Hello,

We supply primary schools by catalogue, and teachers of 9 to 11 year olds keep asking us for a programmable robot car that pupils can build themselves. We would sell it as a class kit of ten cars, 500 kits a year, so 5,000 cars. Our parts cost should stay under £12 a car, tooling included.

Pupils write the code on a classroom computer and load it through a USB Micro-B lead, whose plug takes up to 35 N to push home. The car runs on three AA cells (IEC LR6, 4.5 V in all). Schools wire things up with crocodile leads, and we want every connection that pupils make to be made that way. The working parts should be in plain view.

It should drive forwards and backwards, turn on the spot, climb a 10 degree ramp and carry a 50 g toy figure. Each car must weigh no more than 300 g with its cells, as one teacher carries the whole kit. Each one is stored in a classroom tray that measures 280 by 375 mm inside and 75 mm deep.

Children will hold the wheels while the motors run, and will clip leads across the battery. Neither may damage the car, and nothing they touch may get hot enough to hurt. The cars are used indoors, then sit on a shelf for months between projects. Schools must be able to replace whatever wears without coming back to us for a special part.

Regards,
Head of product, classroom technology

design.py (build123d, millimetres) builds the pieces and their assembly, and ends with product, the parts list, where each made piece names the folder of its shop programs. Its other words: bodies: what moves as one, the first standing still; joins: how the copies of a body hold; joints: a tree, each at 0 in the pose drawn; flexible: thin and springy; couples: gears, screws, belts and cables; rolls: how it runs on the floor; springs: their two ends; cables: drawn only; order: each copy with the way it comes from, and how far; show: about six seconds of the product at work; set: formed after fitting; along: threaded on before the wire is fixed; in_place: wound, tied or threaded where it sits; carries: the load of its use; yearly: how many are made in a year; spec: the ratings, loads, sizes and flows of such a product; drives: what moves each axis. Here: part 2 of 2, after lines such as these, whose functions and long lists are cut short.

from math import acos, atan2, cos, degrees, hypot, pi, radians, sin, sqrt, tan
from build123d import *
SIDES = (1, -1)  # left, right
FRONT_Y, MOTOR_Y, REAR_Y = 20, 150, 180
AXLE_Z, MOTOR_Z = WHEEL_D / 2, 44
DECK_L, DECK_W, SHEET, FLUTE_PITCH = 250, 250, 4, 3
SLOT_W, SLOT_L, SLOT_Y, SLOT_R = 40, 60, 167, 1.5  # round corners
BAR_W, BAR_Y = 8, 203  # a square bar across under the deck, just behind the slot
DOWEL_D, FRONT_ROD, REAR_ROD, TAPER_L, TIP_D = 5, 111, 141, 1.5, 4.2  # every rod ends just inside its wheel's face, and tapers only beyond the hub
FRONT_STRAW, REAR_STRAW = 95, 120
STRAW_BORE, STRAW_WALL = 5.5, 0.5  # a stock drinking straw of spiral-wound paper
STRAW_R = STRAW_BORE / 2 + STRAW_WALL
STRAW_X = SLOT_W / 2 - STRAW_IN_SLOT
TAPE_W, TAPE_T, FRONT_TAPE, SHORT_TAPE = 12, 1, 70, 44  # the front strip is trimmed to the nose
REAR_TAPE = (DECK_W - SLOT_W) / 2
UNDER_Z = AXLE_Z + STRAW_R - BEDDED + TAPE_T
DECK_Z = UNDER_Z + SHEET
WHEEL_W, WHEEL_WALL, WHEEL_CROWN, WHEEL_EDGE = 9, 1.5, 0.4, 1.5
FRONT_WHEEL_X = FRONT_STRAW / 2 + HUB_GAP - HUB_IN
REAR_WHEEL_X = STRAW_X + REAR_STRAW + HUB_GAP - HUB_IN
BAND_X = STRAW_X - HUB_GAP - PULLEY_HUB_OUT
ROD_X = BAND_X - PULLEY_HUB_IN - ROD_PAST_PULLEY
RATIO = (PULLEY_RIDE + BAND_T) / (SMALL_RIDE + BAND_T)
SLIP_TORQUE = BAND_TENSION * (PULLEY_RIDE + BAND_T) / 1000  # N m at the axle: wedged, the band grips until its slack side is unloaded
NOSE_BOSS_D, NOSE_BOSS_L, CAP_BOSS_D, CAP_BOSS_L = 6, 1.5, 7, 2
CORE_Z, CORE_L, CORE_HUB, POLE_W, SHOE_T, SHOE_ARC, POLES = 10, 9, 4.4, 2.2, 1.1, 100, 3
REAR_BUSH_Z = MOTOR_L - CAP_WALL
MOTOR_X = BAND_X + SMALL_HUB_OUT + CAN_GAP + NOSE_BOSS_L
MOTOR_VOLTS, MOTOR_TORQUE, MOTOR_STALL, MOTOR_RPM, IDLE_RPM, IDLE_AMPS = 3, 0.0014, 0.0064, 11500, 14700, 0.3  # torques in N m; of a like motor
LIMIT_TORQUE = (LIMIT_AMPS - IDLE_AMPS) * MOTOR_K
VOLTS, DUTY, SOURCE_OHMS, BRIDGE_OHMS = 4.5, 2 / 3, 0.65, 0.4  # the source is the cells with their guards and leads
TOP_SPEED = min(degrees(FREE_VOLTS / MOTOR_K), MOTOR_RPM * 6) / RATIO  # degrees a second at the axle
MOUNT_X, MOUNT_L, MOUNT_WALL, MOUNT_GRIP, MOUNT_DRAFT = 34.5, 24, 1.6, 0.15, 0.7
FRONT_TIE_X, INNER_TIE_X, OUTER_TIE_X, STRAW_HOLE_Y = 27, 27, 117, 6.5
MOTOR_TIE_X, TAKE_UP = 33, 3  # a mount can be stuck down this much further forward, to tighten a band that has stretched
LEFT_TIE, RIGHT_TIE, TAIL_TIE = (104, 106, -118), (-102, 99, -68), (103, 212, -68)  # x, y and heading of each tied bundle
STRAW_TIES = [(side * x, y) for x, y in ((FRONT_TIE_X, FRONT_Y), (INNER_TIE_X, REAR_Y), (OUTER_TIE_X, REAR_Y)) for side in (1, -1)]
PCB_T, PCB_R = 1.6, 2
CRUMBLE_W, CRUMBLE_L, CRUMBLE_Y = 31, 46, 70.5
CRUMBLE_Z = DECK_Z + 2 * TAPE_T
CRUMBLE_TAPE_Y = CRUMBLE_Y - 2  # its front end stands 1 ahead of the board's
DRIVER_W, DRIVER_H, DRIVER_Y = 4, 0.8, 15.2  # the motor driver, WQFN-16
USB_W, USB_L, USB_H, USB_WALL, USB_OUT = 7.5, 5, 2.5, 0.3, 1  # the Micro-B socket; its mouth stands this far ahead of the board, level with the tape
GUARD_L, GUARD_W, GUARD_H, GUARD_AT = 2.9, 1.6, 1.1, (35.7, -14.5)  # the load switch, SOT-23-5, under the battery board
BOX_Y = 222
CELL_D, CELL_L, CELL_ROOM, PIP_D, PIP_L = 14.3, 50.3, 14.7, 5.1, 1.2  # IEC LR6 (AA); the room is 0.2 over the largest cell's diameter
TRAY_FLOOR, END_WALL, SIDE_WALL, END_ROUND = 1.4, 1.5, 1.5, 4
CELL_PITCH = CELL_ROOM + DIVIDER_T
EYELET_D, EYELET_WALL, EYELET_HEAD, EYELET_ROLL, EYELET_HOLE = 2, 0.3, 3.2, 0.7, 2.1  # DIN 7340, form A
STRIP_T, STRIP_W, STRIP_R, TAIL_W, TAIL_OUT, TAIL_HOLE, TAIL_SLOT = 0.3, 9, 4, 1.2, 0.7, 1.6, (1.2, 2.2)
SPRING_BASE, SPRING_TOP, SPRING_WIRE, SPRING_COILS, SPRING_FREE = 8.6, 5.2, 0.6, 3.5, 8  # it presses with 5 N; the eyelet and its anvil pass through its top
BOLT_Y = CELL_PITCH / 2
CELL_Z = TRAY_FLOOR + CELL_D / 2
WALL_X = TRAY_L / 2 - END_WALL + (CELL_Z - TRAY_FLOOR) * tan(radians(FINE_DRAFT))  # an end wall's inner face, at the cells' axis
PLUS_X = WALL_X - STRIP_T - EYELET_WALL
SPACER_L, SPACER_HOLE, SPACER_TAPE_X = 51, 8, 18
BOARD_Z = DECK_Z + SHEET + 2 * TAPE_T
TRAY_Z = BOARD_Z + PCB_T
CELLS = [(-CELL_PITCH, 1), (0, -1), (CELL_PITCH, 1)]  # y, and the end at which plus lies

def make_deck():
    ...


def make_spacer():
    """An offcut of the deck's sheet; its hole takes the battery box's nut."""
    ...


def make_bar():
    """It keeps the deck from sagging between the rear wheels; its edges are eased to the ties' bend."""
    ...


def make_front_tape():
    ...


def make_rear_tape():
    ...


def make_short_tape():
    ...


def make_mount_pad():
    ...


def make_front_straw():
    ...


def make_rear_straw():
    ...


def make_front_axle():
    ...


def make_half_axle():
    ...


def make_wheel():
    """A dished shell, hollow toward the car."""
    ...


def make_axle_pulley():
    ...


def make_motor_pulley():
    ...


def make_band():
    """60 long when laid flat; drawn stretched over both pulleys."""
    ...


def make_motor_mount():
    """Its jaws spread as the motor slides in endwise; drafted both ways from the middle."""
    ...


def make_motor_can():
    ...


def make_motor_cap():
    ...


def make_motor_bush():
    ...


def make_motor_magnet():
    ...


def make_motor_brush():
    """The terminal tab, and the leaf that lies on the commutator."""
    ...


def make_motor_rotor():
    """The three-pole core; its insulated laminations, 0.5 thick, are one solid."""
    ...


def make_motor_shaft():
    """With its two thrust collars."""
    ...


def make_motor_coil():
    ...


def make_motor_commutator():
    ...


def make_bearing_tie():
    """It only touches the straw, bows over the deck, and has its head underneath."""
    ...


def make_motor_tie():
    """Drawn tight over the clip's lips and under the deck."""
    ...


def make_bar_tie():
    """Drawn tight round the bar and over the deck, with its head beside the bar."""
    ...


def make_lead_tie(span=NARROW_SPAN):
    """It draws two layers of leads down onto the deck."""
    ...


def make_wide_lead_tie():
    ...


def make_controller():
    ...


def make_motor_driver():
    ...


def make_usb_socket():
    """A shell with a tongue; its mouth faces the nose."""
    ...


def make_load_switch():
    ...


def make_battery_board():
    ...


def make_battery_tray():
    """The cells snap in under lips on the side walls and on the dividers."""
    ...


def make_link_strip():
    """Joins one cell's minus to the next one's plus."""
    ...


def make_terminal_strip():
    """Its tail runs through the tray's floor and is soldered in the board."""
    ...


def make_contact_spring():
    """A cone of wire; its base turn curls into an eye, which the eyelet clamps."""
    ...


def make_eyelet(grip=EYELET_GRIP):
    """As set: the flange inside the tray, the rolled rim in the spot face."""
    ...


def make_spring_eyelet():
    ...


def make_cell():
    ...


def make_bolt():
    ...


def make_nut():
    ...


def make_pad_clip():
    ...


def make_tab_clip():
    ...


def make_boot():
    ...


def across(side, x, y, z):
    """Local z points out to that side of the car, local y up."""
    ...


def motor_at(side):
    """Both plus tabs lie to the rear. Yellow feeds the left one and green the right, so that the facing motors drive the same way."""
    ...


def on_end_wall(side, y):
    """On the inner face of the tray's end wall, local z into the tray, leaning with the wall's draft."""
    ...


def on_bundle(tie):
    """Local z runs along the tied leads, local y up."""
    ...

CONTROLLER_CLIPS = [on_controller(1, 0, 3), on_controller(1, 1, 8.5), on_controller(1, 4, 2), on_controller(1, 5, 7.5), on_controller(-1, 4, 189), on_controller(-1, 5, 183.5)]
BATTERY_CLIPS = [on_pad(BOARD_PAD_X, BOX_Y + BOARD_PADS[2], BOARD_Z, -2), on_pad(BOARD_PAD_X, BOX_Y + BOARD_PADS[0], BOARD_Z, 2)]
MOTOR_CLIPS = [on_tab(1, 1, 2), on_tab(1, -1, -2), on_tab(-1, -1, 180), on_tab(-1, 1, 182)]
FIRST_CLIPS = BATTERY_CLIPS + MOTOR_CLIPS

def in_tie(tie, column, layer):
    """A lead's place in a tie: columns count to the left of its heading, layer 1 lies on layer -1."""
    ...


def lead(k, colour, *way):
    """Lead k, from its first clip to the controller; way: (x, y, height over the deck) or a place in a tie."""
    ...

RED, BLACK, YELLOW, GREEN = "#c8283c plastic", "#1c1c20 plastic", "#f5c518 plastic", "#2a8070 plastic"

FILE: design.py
LEADS = [
    lead(0, RED, (90, 227, 9.5), in_tie(TAIL_TIE, 0.5, 1), (102, 200, 6.5), (92, 196, 9), (81, 202, 11.5), (78, 212, 10.5), (86, 220, 6), (97, 219, 2.4), in_tie(TAIL_TIE, 0.5, -1),
         (111, 192, 1.5), (115, 163, 2.5), (116, 138, 3.5), in_tie(LEFT_TIE, 1, 1), (88, 77, 4.5), (70, 61, 6.5)),
    lead(1, BLACK, (90, 220, 10), in_tie(TAIL_TIE, -0.5, 1), (99.5, 198, 3.4), (86, 193, 1.6), (75, 200, 1.3), (76, 212, 1.3), (89, 219, 1.5), in_tie(TAIL_TIE, -0.5, -1),
         (107, 190, 1.3), (109, 162, 1.3), (112, 132, 1.3), in_tie(LEFT_TIE, 1, -1), (85, 82, 2), (68, 69.5, 5.5)),
    lead(2, YELLOW, (99, 152, 9), (106, 133, 9.5), (104.5, 119, 6.5), in_tie(LEFT_TIE, -1, 1), (85, 95, 6.5), (65, 92, 10.5), (45, 96, 13), (33, 106, 8), (37, 120, 2.5),
         (56, 135, 1.3), (78, 141, 1.3), (99, 127, 1.3), in_tie(LEFT_TIE, -1, -1), (86, 96, 4), (68, 87, 5.5)),
    lead(3, GREEN, (98, 135, 7.5), (106.5, 121, 4.5), in_tie(LEFT_TIE, 0, 1), (88, 92, 6), (70, 89, 13), (50, 99, 15), (37, 111, 10), (38, 124, 6.5),
         (54, 140, 4), (76, 147, 1.5), (101, 133, 1.5), in_tie(LEFT_TIE, 0, -1), (88, 93, 1.4), (70, 94, 2.5)),
    lead(4, YELLOW, (-99, 134, 9), (-106, 117, 6), in_tie(RIGHT_TIE, 0.5, 1), (-86, 90, 4.5), (-67, 96, 4), (-52, 116, 4), (-50, 131, 2),
         (-62, 137, 1.3), (-85, 129, 4), (-101, 115, 2.5), in_tie(RIGHT_TIE, 0.5, -1), (-93, 84, 1.4), (-75, 74, 4)),
    lead(5, GREEN, (-99, 146, 9), (-110, 121, 6), in_tie(RIGHT_TIE, -0.5, 1), (-88, 87, 5), (-65, 93, 2), (-48, 111, 1.7), (-47, 127, 4),
         (-60, 139, 4.5), (-84, 134, 1.8), (-103, 117, 1.5), in_tie(RIGHT_TIE, -0.5, -1), (-96, 84, 3.6), (-85, 79, 5.5), (-70, 83, 5.5)),
]

if __name__ == "__main__":
    short_tape, rear_tape, mount_pad = make_short_tape(), make_rear_tape(), make_mount_pad()
    wheel, half_axle, rear_straw = make_wheel(), make_half_axle(), make_rear_straw()
    axle_pulley, motor_pulley, band, mount = make_axle_pulley(), make_motor_pulley(), make_band(), make_motor_mount()
    can, cap, bush, magnet, brush = make_motor_can(), make_motor_cap(), make_motor_bush(), make_motor_magnet(), make_motor_brush()
    rotor, shaft, coil, commutator = make_motor_rotor(), make_motor_shaft(), make_motor_coil(), make_motor_commutator()
    bearing_tie, bar_tie, motor_tie, lead_tie = make_bearing_tie(), make_bar_tie(), make_motor_tie(), make_lead_tie()
    link, terminal, spring, cell = make_link_strip(), make_terminal_strip(), make_contact_spring(), make_cell()
    eyelet, spring_eyelet = make_eyelet(), make_spring_eyelet()
    pad_clip, tab_clip, boot = make_pad_clip(), make_tab_clip(), make_boot()
    lengthwise = Rot(0, 0, 90)
    assembly = Compound(children=[
        Pos(0, 0, UNDER_Z) * make_deck(),  # Deck-1
        Pos(0, FRONT_Y, UNDER_Z - TAPE_T) * make_front_tape(),  # Front tape-1
        *[Pos(s * (SLOT_W + REAR_TAPE) / 2, REAR_Y, UNDER_Z - TAPE_T) * rear_tape for s in SIDES],  # Rear tape
        across(1, -FRONT_STRAW / 2, FRONT_Y, AXLE_Z) * make_front_straw(),  # Front straw-1
        *[across(s, STRAW_X, REAR_Y, AXLE_Z) * rear_straw for s in SIDES],  # Rear straw
        across(1, -FRONT_ROD / 2, FRONT_Y, AXLE_Z) * make_front_axle(),  # Front axle-1
        *[across(s, ROD_X, REAR_Y, AXLE_Z) * half_axle for s in SIDES],  # Half axle
        *[across(s, x, y, AXLE_Z) * wheel for x, y in ((FRONT_WHEEL_X, FRONT_Y), (REAR_WHEEL_X, REAR_Y)) for s in SIDES],  # Wheel
        *[across(s, BAND_X, REAR_Y, AXLE_Z) * axle_pulley for s in SIDES],  # Axle pulley
        *[across(1, x, y, AXLE_Z) * bearing_tie for x, y in STRAW_TIES],  # Bearing tie
        Pos(0, BAR_Y, UNDER_Z - BAR_W / 2) * make_bar(),  # Bar-1
        *[across(1, s * OUTER_TIE_X, BAR_Y, UNDER_Z) * bar_tie for s in SIDES],  # Bar tie
        *[Pos(s * MOUNT_X, MOTOR_Y, DECK_Z) * mount_pad for s in SIDES],  # Mount pad
        *[across(s, MOUNT_X, MOTOR_Y, MOTOR_Z) * mount for s in SIDES],  # Motor mount
        *[motor_at(s) * can for s in SIDES],  # Motor can
        *[motor_at(s) * cap for s in SIDES],  # Motor end cap
        *[motor_at(s) * Pos(0, 0, z) * bush for s in SIDES for z in (-NOSE_BOSS_L, REAR_BUSH_Z)],  # Motor bush
        *[motor_at(s) * Rot(0, 0, a) * magnet for s in SIDES for a in (0, 180)],  # Motor magnet
        *[motor_at(s) * Rot(0, 0, a) * brush for s in SIDES for a in (0, 180)],  # Motor brush
        *[motor_at(s) * rotor for s in SIDES],  # Motor rotor
        *[motor_at(s) * shaft for s in SIDES],  # Motor shaft
        *[motor_at(s) * Rot(0, 0, k * 360 / POLES) * coil for s in SIDES for k in range(POLES)],  # Motor coil
        *[motor_at(s) * commutator for s in SIDES],  # Motor commutator
        *[across(s, BAND_X, MOTOR_Y, MOTOR_Z) * motor_pulley for s in SIDES],  # Motor pulley
        *[across(1, s * MOTOR_TIE_X, MOTOR_Y, MOTOR_Z) * motor_tie for s in SIDES],  # Motor tie
        *[across(1, s * BAND_X, REAR_Y, AXLE_Z) * band for s in SIDES],  # Band
        *[Pos(0, CRUMBLE_TAPE_Y, DECK_Z + k * TAPE_T) * lengthwise * short_tape for k in (0, 1)],  # Short tape
        Pos(0, CRUMBLE_Y, CRUMBLE_Z) * make_controller(),  # Controller board-1
        Pos(0, CRUMBLE_Y + DRIVER_Y, CRUMBLE_Z + PCB_T) * make_motor_driver(),  # Motor driver-1
        Pos(0, CRUMBLE_Y - CRUMBLE_L / 2 - USB_OUT, CRUMBLE_Z + PCB_T) * make_usb_socket(),  # USB socket-1
        *[Pos(s * SPACER_TAPE_X, BOX_Y, z) * lengthwise * short_tape for z in (DECK_Z, BOARD_Z - TAPE_T) for s in SIDES],  # Short tape
        Pos(0, BOX_Y, DECK_Z + TAPE_T) * make_spacer(),  # Spacer-1
        Pos(0, BOX_Y, BOARD_Z) * make_battery_board(),  # Battery board-1
        Pos(0, BOX_Y, BOARD_Z) * Pos(*GUARD_AT) * Rot(0, 180, 0) * make_load_switch(),  # Load switch-1
        Pos(0, BOX_Y, TRAY_Z) * make_battery_tray(),  # Battery tray-1
        Pos(0, BOX_Y + BOLT_Y, TRAY_Z + TRAY_FLOOR) * make_bolt(),  # Bolt-1
        Pos(0, BOX_Y + BOLT_Y, BOARD_Z) * Rot(180, 0, 0) * make_nut(),  # Nut-1
        *[on_end_wall(s, s * CELL_PITCH / 2) * link for s in SIDES],  # Link strip
        *[on_end_wall(s, -s * CELL_PITCH) * terminal for s in SIDES],  # Terminal strip
        *[across(-s, STRIP_T - WALL_X, BOX_Y + y, TRAY_Z + CELL_Z) * eyelet for y, s in CELLS],  # Eyelet
        *[across(s, STRIP_T + SPRING_WIRE - WALL_X, BOX_Y + y, TRAY_Z + CELL_Z) * spring_eyelet for y, s in CELLS],  # Spring eyelet
        *[across(s, STRIP_T - WALL_X, BOX_Y + y, TRAY_Z + CELL_Z) * spring for y, s in CELLS],  # Contact spring
        *[across(s, PLUS_X - CELL_L, BOX_Y + y, TRAY_Z + CELL_Z) * cell for y, s in CELLS],  # Cell
        *[place * pad_clip for place in CONTROLLER_CLIPS + BATTERY_CLIPS],  # Pad clip
        *[place * tab_clip for place in MOTOR_CLIPS],  # Tab clip
        *[clips[0] * boot for clips in (CONTROLLER_CLIPS, FIRST_CLIPS)],  # Red boot
        *[clips[1] * boot for clips in (CONTROLLER_CLIPS, FIRST_CLIPS)],  # Black boot
        *[clips[k] * boot for clips in (CONTROLLER_CLIPS, FIRST_CLIPS) for k in (2, 4)],  # Yellow boot
        *[clips[k] * boot for clips in (CONTROLLER_CLIPS, FIRST_CLIPS) for k in (3, 5)],  # Green boot
        *[on_bundle(tie) * lead_tie for tie in (RIGHT_TIE, TAIL_TIE)],  # Lead tie
        on_bundle(LEFT_TIE) * make_wide_lead_tie(),  # Wide lead tie-1
    ])

MOTOR = "brushed DC motor 21 x 25, shaft 2, 3 V 1.65 W, magnets of isotropic ferrite Y10"
LEAD = "sprung crocodile clip in a PVC boot, on a 0.5 mm2 lead"
TIE = {"bought": "cable tie 2.5 mm, closed and trimmed", "material": "PA6", "finish": "black plastic"}
TAPE = "self-adhesive double-sided foam tape 12 x 1, off the roll"
STRAW = {"bought": f"spiral-wound paper drinking straw {2 * STRAW_R} x {STRAW_WALL}, cut to length", "material": "card", "finish": "#f2f0f0 plastic"}
CHIP = {"material": "epoxy", "finish": "black plastic"}
FLUTED = {"material": "PP", "finish": "#45bdf7 plastic"}
FOAM = {"material": "foam", "finish": "#e6e6ee plastic"}


def copies(name, *numbers):
    return [f"{name}-{n}" for n in numbers]


def rotor_of(n):
    return [f"Motor rotor-{n}", f"Motor shaft-{n}", f"Motor commutator-{n}", *copies("Motor coil", 3 * n - 2, 3 * n - 1, 3 * n)]


def stator_of(n):
    return [f"Motor can-{n}", f"Motor end cap-{n}", *[c for part in ("bush", "magnet", "brush") for c in copies(f"Motor {part}", 2 * n - 1, 2 * n)]]


def put(names, way, travel):
    return {"put": names, "from": way, "travel": travel}


UP, DOWN = [0, 0, 1], [0, 0, -1]
HANDS = [(1, "left", 1), (2, "right", -1)]
LEAD_TIES = [*copies("Lead tie", 1, 2), "Wide lead tie-1"]
# Each clip with its boot, what it bites and where it stands
CLIPS = list(zip(
    copies("Pad clip", *range(1, 9)) + copies("Tab clip", 1, 2, 3, 4),
    ["Red boot-1", "Black boot-1", "Yellow boot-1", "Green boot-1", "Yellow boot-2", "Green boot-2",
     "Red boot-2", "Black boot-2", "Yellow boot-3", "Green boot-3", "Yellow boot-4", "Green boot-4"],
    6 * ["Controller board-1"] + 2 * ["Battery board-1"] + copies("Motor brush", 1, 2, 4, 3),
    CONTROLLER_CLIPS + FIRST_CLIPS))

product = {
    "name": "Programmable wheeled classroom robot car",
    "yearly": 5000,
    "pieces": {
        "Deck": {"folder": "deck", **FLUTED},
        "Spacer": {"folder": "spacer", **FLUTED},
        "Front tape": {"bought": TAPE, **FOAM},
        "Rear tape": {"bought": TAPE, **FOAM},
        "Short tape": {"bought": TAPE, **FOAM},
        "Mount pad": {"folder": "mount_pad", **FOAM},  # its stock is self-adhesive on both faces
        "Front straw": {**STRAW, "grams": 0.7},
        "Rear straw": {**STRAW, "grams": 0.9},
        "Front axle": {"folder": "front_axle", "material": "beech", "finish": "beech"},
        "Half axle": {"folder": "half_axle", "material": "beech", "finish": "beech"},
        "Bar": {"bought": f"square beech strip {BAR_W} x {BAR_W}, cut to length", "material": "beech", "finish": "beech", "grams": 11.5},
        "Wheel": {"folder": "wheel", "material": "HDPE", "finish": "#c4243a plastic"},
        "Axle pulley": {"folder": "axle_pulley", "material": "PP", "finish": "#303034 plastic"},
        "Motor pulley": {"folder": "motor_pulley", "material": "PP", "finish": "black plastic"},
        "Motor mount": {"folder": "motor_mount", "material": "PA6", "finish": "black plastic", "flexible": True},
        # The boards' colours are their solder masks
        "Controller board": {"folder": "controller_board", "material": "FR4", "finish": "white plastic"},
        "Battery board": {"folder": "battery_board", "material": "FR4", "finish": "black plastic"},
        "Motor driver": {"bought": "dual H-bridge DRV8833RTYR", **CHIP, "grams": 0.04},
        "Load switch": {"bought": "current-limited load switch AP22804AW5-7", **CHIP, "grams": 0.02},
        "USB socket": {"bought": "USB Micro-B socket, surface mount, with a soldered shell", "material": "steel DC01", "finish": "nickel", "grams": 0.3},
        "Battery tray": {"folder": "battery_tray", "material": "ABS", "finish": "black plastic"},
        "Link strip": {"folder": "link_strip", "material": "brass C260", "finish": "nickel"},
        "Terminal strip": {"folder": "terminal_strip", "material": "brass C260", "finish": "nickel"},
        "Contact spring": {"bought": f"conical AA contact spring with a rivet eye, wire {SPRING_WIRE}, free length {SPRING_FREE}", "material": "spring steel", "finish": "nickel", "grams": 0.2},
        # Eyelet and Spring eyelet are one kind, rolled over at two grips
        **{name: {"bought": f"tubular rivet DIN 7340 A {EYELET_D} x {EYELET_WALL} x 4", "material": "brass C260", "finish": "nickel", "grams": 0.06, "set": True}
           for name in ("Eyelet", "Spring eyelet")},
        "Bolt": {"bought": "ISO7045 M2.5x6"},
        "Nut": {"bought": "ISO10511 M2.5"},
        "Cell": {"bought": "CELL AA", "finish": "#26262a paint", "grams": 23},  # alkaline, for the motors' starting current
        "Band": {"bought": "rubber band 60 x 1.5", "material": "rubber NR", "finish": "#e6c8a0 rubber", "grams": 0.2},
        "Motor can": {"bought": MOTOR, "material": "steel DC01", "finish": "zinc steel", "grams": 6},
        "Motor end cap": {"bought": MOTOR, "material": "PA6", "finish": "#d8d6c8 plastic", "grams": 0.8},
        "Motor bush": {"bought": MOTOR, "material": "sintered bronze", "finish": "bronze", "grams": 0.25},
        "Motor magnet": {"bought": MOTOR, "material": "ferrite", "finish": "dark grey paint", "grams": 2.9},
        "Motor brush": {"bought": MOTOR, "material": "phosphor bronze", "finish": "brass", "grams": 0.1},
        "Motor rotor": {"bought": MOTOR, "material": "electrical steel M400-50A", "finish": "steel", "grams": 3.1},
        "Motor shaft": {"bought": MOTOR, "material": "steel C45", "finish": "steel", "grams": 0.9},
        "Motor coil": {"bought": MOTOR, "material": "copper", "finish": "copper", "grams": 0.5},
        "Motor commutator": {"bought": MOTOR, "material": "copper", "finish": "copper", "grams": 0.2},
        # Pad clip and Tab clip are one kind of clip, drawn at two openings
        "Pad clip": {"bought": LEAD, "material": "steel DC01", "finish": "nickel", "grams": 1},
        "Tab clip": {"bought": LEAD, "material": "steel DC01", "finish": "nickel", "grams": 1},
        **{f"{name} boot": {"bought": LEAD, "material": "PVC", "finish": colour, "grams": 0.5}
           for name, colour in (("Red", RED), ("Black", BLACK), ("Yellow", YELLOW), ("Green", GREEN))},
        "Bearing tie": {**TIE, "grams": 0.2},
        "Bar tie": {**TIE, "grams": 0.2},
        "Motor tie": {**TIE, "grams": 0.4},
        "Lead tie": {**TIE, "grams": 0.1},
        "Wide lead tie": {**TIE, "grams": 0.15},
    },
    "bodies": {
        "chassis": ["Deck-1"],
        "front wheels": ["Front axle-1", "Wheel-1", "Wheel-2"],
        **{f"{hand} wheel": [f"Half axle-{n}", f"Wheel-{n + 2}", f"Axle pulley-{n}"] for n, hand, _ in HANDS},
        **{f"{hand} rotor": rotor_of(n) + [f"Motor pulley-{n}"] for n, hand, _ in HANDS},
    },
    "joins": [
        # Every "glue" is the pressure-sensitive face of a foam tape or pad
        *[[tape, "Deck-1", "glue"] for tape in ["Front tape-1", *copies("Rear tape", 1, 2), *copies("Mount pad", 1, 2), *copies("Short tape", 1, 3, 4)]],
        ["Front straw-1", "Front tape-1", "glue"],
        *[["Front axle-1", wheel, "press"] for wheel in copies("Wheel", 1, 2)],
        *[join for n, _, _ in HANDS for join in (
            [f"Rear straw-{n}", f"Rear tape-{n}", "glue"],
            [f"Half axle-{n}", f"Wheel-{n + 2}", "press"],
            [f"Half axle-{n}", f"Axle pulley-{n}", "press"],
            [f"Motor shaft-{n}", f"Motor pulley-{n}", "press"],
            [f"Motor mount-{n}", f"Mount pad-{n}", "glue"],
            [f"Motor mount-{n}", f"Motor can-{n}", "clamp"],
            [f"Motor tie-{n}", f"Motor mount-{n}", "tie"],
            [f"Motor tie-{n}", "Deck-1", "tie"],
            [f"Terminal strip-{n}", "Battery board-1", "solder"])],
        # A bearing tie only touches its straw, and catches it if the tape lets go
        *[[f"Bearing tie-{k + 1}", straw, "tie"] for k, straw in enumerate(2 * ["Front straw-1"] + 2 * copies("Rear straw", 1, 2))],
        ["Short tape-2", "Short tape-1", "glue"],
        ["Controller board-1", "Short tape-2", "glue"],
        ["Motor driver-1", "Controller board-1", "solder"],
        ["USB socket-1", "Controller board-1", "solder"],
        ["Load switch-1", "Battery board-1", "solder"],
        *[[tape, "Spacer-1", "glue"] for tape in copies("Short tape", 3, 4, 5, 6)],
        *[[tape, "Battery board-1", "glue"] for tape in copies("Short tape", 5, 6)],
        *[[f"{eyelet}-{n}", "Battery tray-1", "stake"] for eyelet in ("Eyelet", "Spring eyelet") for n in (1, 2, 3)],
        *[[cell, "Battery tray-1", "snap"] for cell in copies("Cell", 1, 2, 3)],
        *[[tie, "Deck-1", "tie"] for tie in LEAD_TIES],
        *[[tie, tied, "tie"] for tie in copies("Bar tie", 1, 2) for tied in ("Bar-1", "Deck-1")],
        *[[clip, bitten, "clamp"] for clip, _, bitten, _ in CLIPS],
    ],
    "joints": [
        {"name": "front axle", "type": "hinge", "on": "chassis", "moves": "front wheels", "at": [0, FRONT_Y, AXLE_Z], "axis": [1, 0, 0]},
        *[{"name": f"{hand} axle", "type": "hinge", "on": "chassis", "moves": f"{hand} wheel", "at": [s * (STRAW_X + REAR_STRAW / 2), REAR_Y, AXLE_Z], "axis": [1, 0, 0]}
          for _, hand, s in HANDS],
        *[{"name": f"{hand} motor", "type": "hinge", "on": "chassis", "moves": f"{hand} rotor", "at": [s * MOTOR_X, MOTOR_Y, MOTOR_Z], "axis": [1, 0, 0]}
          for _, hand, s in HANDS],
    ],
    "couples": [{"follows": f"{hand} motor", "drive": f"{hand} axle", "between": [f"Motor pulley-{n}", f"Axle pulley-{n}"], "belt": f"Band-{n}"} for n, hand, _ in HANDS],
    # The driver's current limit sets the peak, just short of the band's slip. The speed is that with the wheels free; it falls to 5600 at the rated torque.
    "drives": [{"joint": f"{hand} axle", "by": [f"Motor can-{n}", f"Motor rotor-{n}"], "rated": round(min(MOTOR_TORQUE * RATIO, SLIP_TORQUE), 4),
                "peak": round(min(LIMIT_TORQUE * RATIO, SLIP_TORQUE), 4), "speed": round(TOP_SPEED, -2), "brake": False} for n, hand, _ in HANDS],
    "springs": [{"copy": f"Contact spring-{k + 1}", "from": ["chassis", [s * (STRIP_T - WALL_X), BOX_Y + y, TRAY_Z + CELL_Z]],
                 "to": ["chassis", [s * (PLUS_X - CELL_L), BOX_Y + y, TRAY_Z + CELL_Z]]} for k, (y, s) in enumerate(CELLS)],
    "rolls": {"along": [0, -1, 0], "wheels": [["front axle", "Wheel-1"], ["left axle", "Wheel-3"], ["right axle", "Wheel-4"]]},
    # Supply: one rail, 4.5 V from three alkaline AA cells in series, rated 2.5 A. Each 0.9 ohm motor takes 0.5 A on the level and 1 A at its rated torque.
    # Cells > terminal strips > battery board (2.5 A resettable fuse; polarity guard; current-limited load switch, worked by the slide switch, which is the only stop)
    # > red and black leads > controller. Each motor has one bridge of a DRV8833, which chops it at 1.33 A and shuts down on a short, on heat or under 2.7 V;
    # a yellow and a green lead reach it from the rear pair of pads on its own side. With both motors blocked the cells give 1.5 A at 3.5 V.
    # The program pulses the bridges at two thirds or less, for the 3 V motors. USB feeds the logic alone. There are no brakes, encoders, sensors or fans.
    # The controller's fixed code reads each bridge's shunt, and rests a motor that draws a heavy current for too long; that current and both times are still to be found.
    "cables": LEADS,
    "order": [
        {"put": ["Deck-1"]},
        put(["Front tape-1", *copies("Rear tape", 1, 2)], DOWN, 10),
        {"group": "front unit", "steps": [
            {"put": ["Front axle-1"]}, put(["Wheel-1"], [1, 0, 0], 30), put(["Front straw-1"], [-1, 0, 0], 125), put(["Wheel-2"], [-1, 0, 0], 30)]},
        put(["@front unit"], DOWN, 30),
        *[step for n, hand, s in HANDS for step in (
            {"group": f"{hand} rear unit", "steps": [
                {"put": [f"Half axle-{n}"]}, put([f"Axle pulley-{n}"], [-s, 0, 0], 20), put([f"Rear straw-{n}"], [s, 0, 0], 155), put([f"Wheel-{n + 2}"], [s, 0, 0], 35)]},
            put([f"@{hand} rear unit"], DOWN, 30))],
        {"put": copies("Bearing tie", *range(1, 7)), "in_place": "tied"},
        put(["Bar-1"], DOWN, 30),
        {"put": copies("Bar tie", 1, 2), "in_place": "tied"},
        *[step for n, hand, s in HANDS for step in (
            {"group": f"{hand} motor unit", "steps": [
                {"put": stator_of(n) + rotor_of(n)}, put([f"Motor pulley-{n}"], [-s, 0, 0], 15), put([f"Motor mount-{n}"], [-s, 0, 0], 45), put([f"Mount pad-{n}"], DOWN, 10)]},
            put([f"@{hand} motor unit"], UP, 30))],
        {"put": copies("Motor tie", 1, 2), "in_place": "tied"},
        {"put": copies("Band", 1, 2), "in_place": "wound"},  # passed between the rod ends and stretched over the pulleys
        # The two power chips and the USB socket are placed and soldered with their boards' other parts
        {"group": "controller", "steps": [{"put": ["Controller board-1"]}, put(["Motor driver-1"], UP, 5), put(["USB socket-1"], UP, 5)]},
        {"group": "box board", "steps": [{"put": ["Battery board-1"]}, put(["Load switch-1"], DOWN, 5)]},
        {"group": "battery box", "steps": [
            {"put": ["Battery tray-1"]},
            put([*copies("Link strip", 1, 2), *copies("Terminal strip", 1, 2)], UP, 25),
            put(copies("Contact spring", 1, 2, 3), UP, 25),
            # The eyelets go in from inside, and are rolled over in the spot faces outside
            *[put([f"{eyelet}-{k + 1}"], [way * s, 0, 0], 10) for k, (_, s) in enumerate(CELLS) for eyelet, way in (("Eyelet", -1), ("Spring eyelet", 1))],
            put(["@box board"], DOWN, 10),
            put(["Bolt-1"], UP, 25),
            put(["Nut-1"], DOWN, 10),
            put(copies("Short tape", 5, 6), DOWN, 10),
            put(["Spacer-1"], DOWN, 10),
            put(copies("Short tape", 3, 4), DOWN, 10)]},
        put(["@battery box"], UP, 30),
        put(["Short tape-1"], UP, 10),
        put(["Short tape-2"], UP, 10),
        put(["@controller"], UP, 10),  # its boot loader is written first, through the test pads that the tape then covers
        *[put([clip, boot], [round(v, 3) for v in Plane(place).x_dir], 15) for clip, boot, _, place in CLIPS],
        {"put": LEAD_TIES, "in_place": "tied"},
        put(["Cell-2"], UP, 25),  # each is pressed against its spring, then down past the lips
        put(copies("Cell", 1, 3), UP, 25),
    ],
    "carries": [{"on": ["Deck-1"], "newtons": 0.5}],
    "show": [
        {"light": True, "seconds": 0.5},
        {"move": {"roll": 250}, "seconds": 2},
        {"move": {"roll": -100}, "seconds": 2.5},
        {"move": {"roll": 0}, "seconds": 1},
    ],
    "spec": {
        "size": [2 * (REAR_WHEEL_X + WHEEL_W), DECK_L, None],
        "grams": 280,
        "volts": VOLTS,
        "loads": [{"on": "Controller board-1", "newtons": 35, "way": [0, 1, 0]}],  # a USB Micro-B plug, pushed home
    },
}
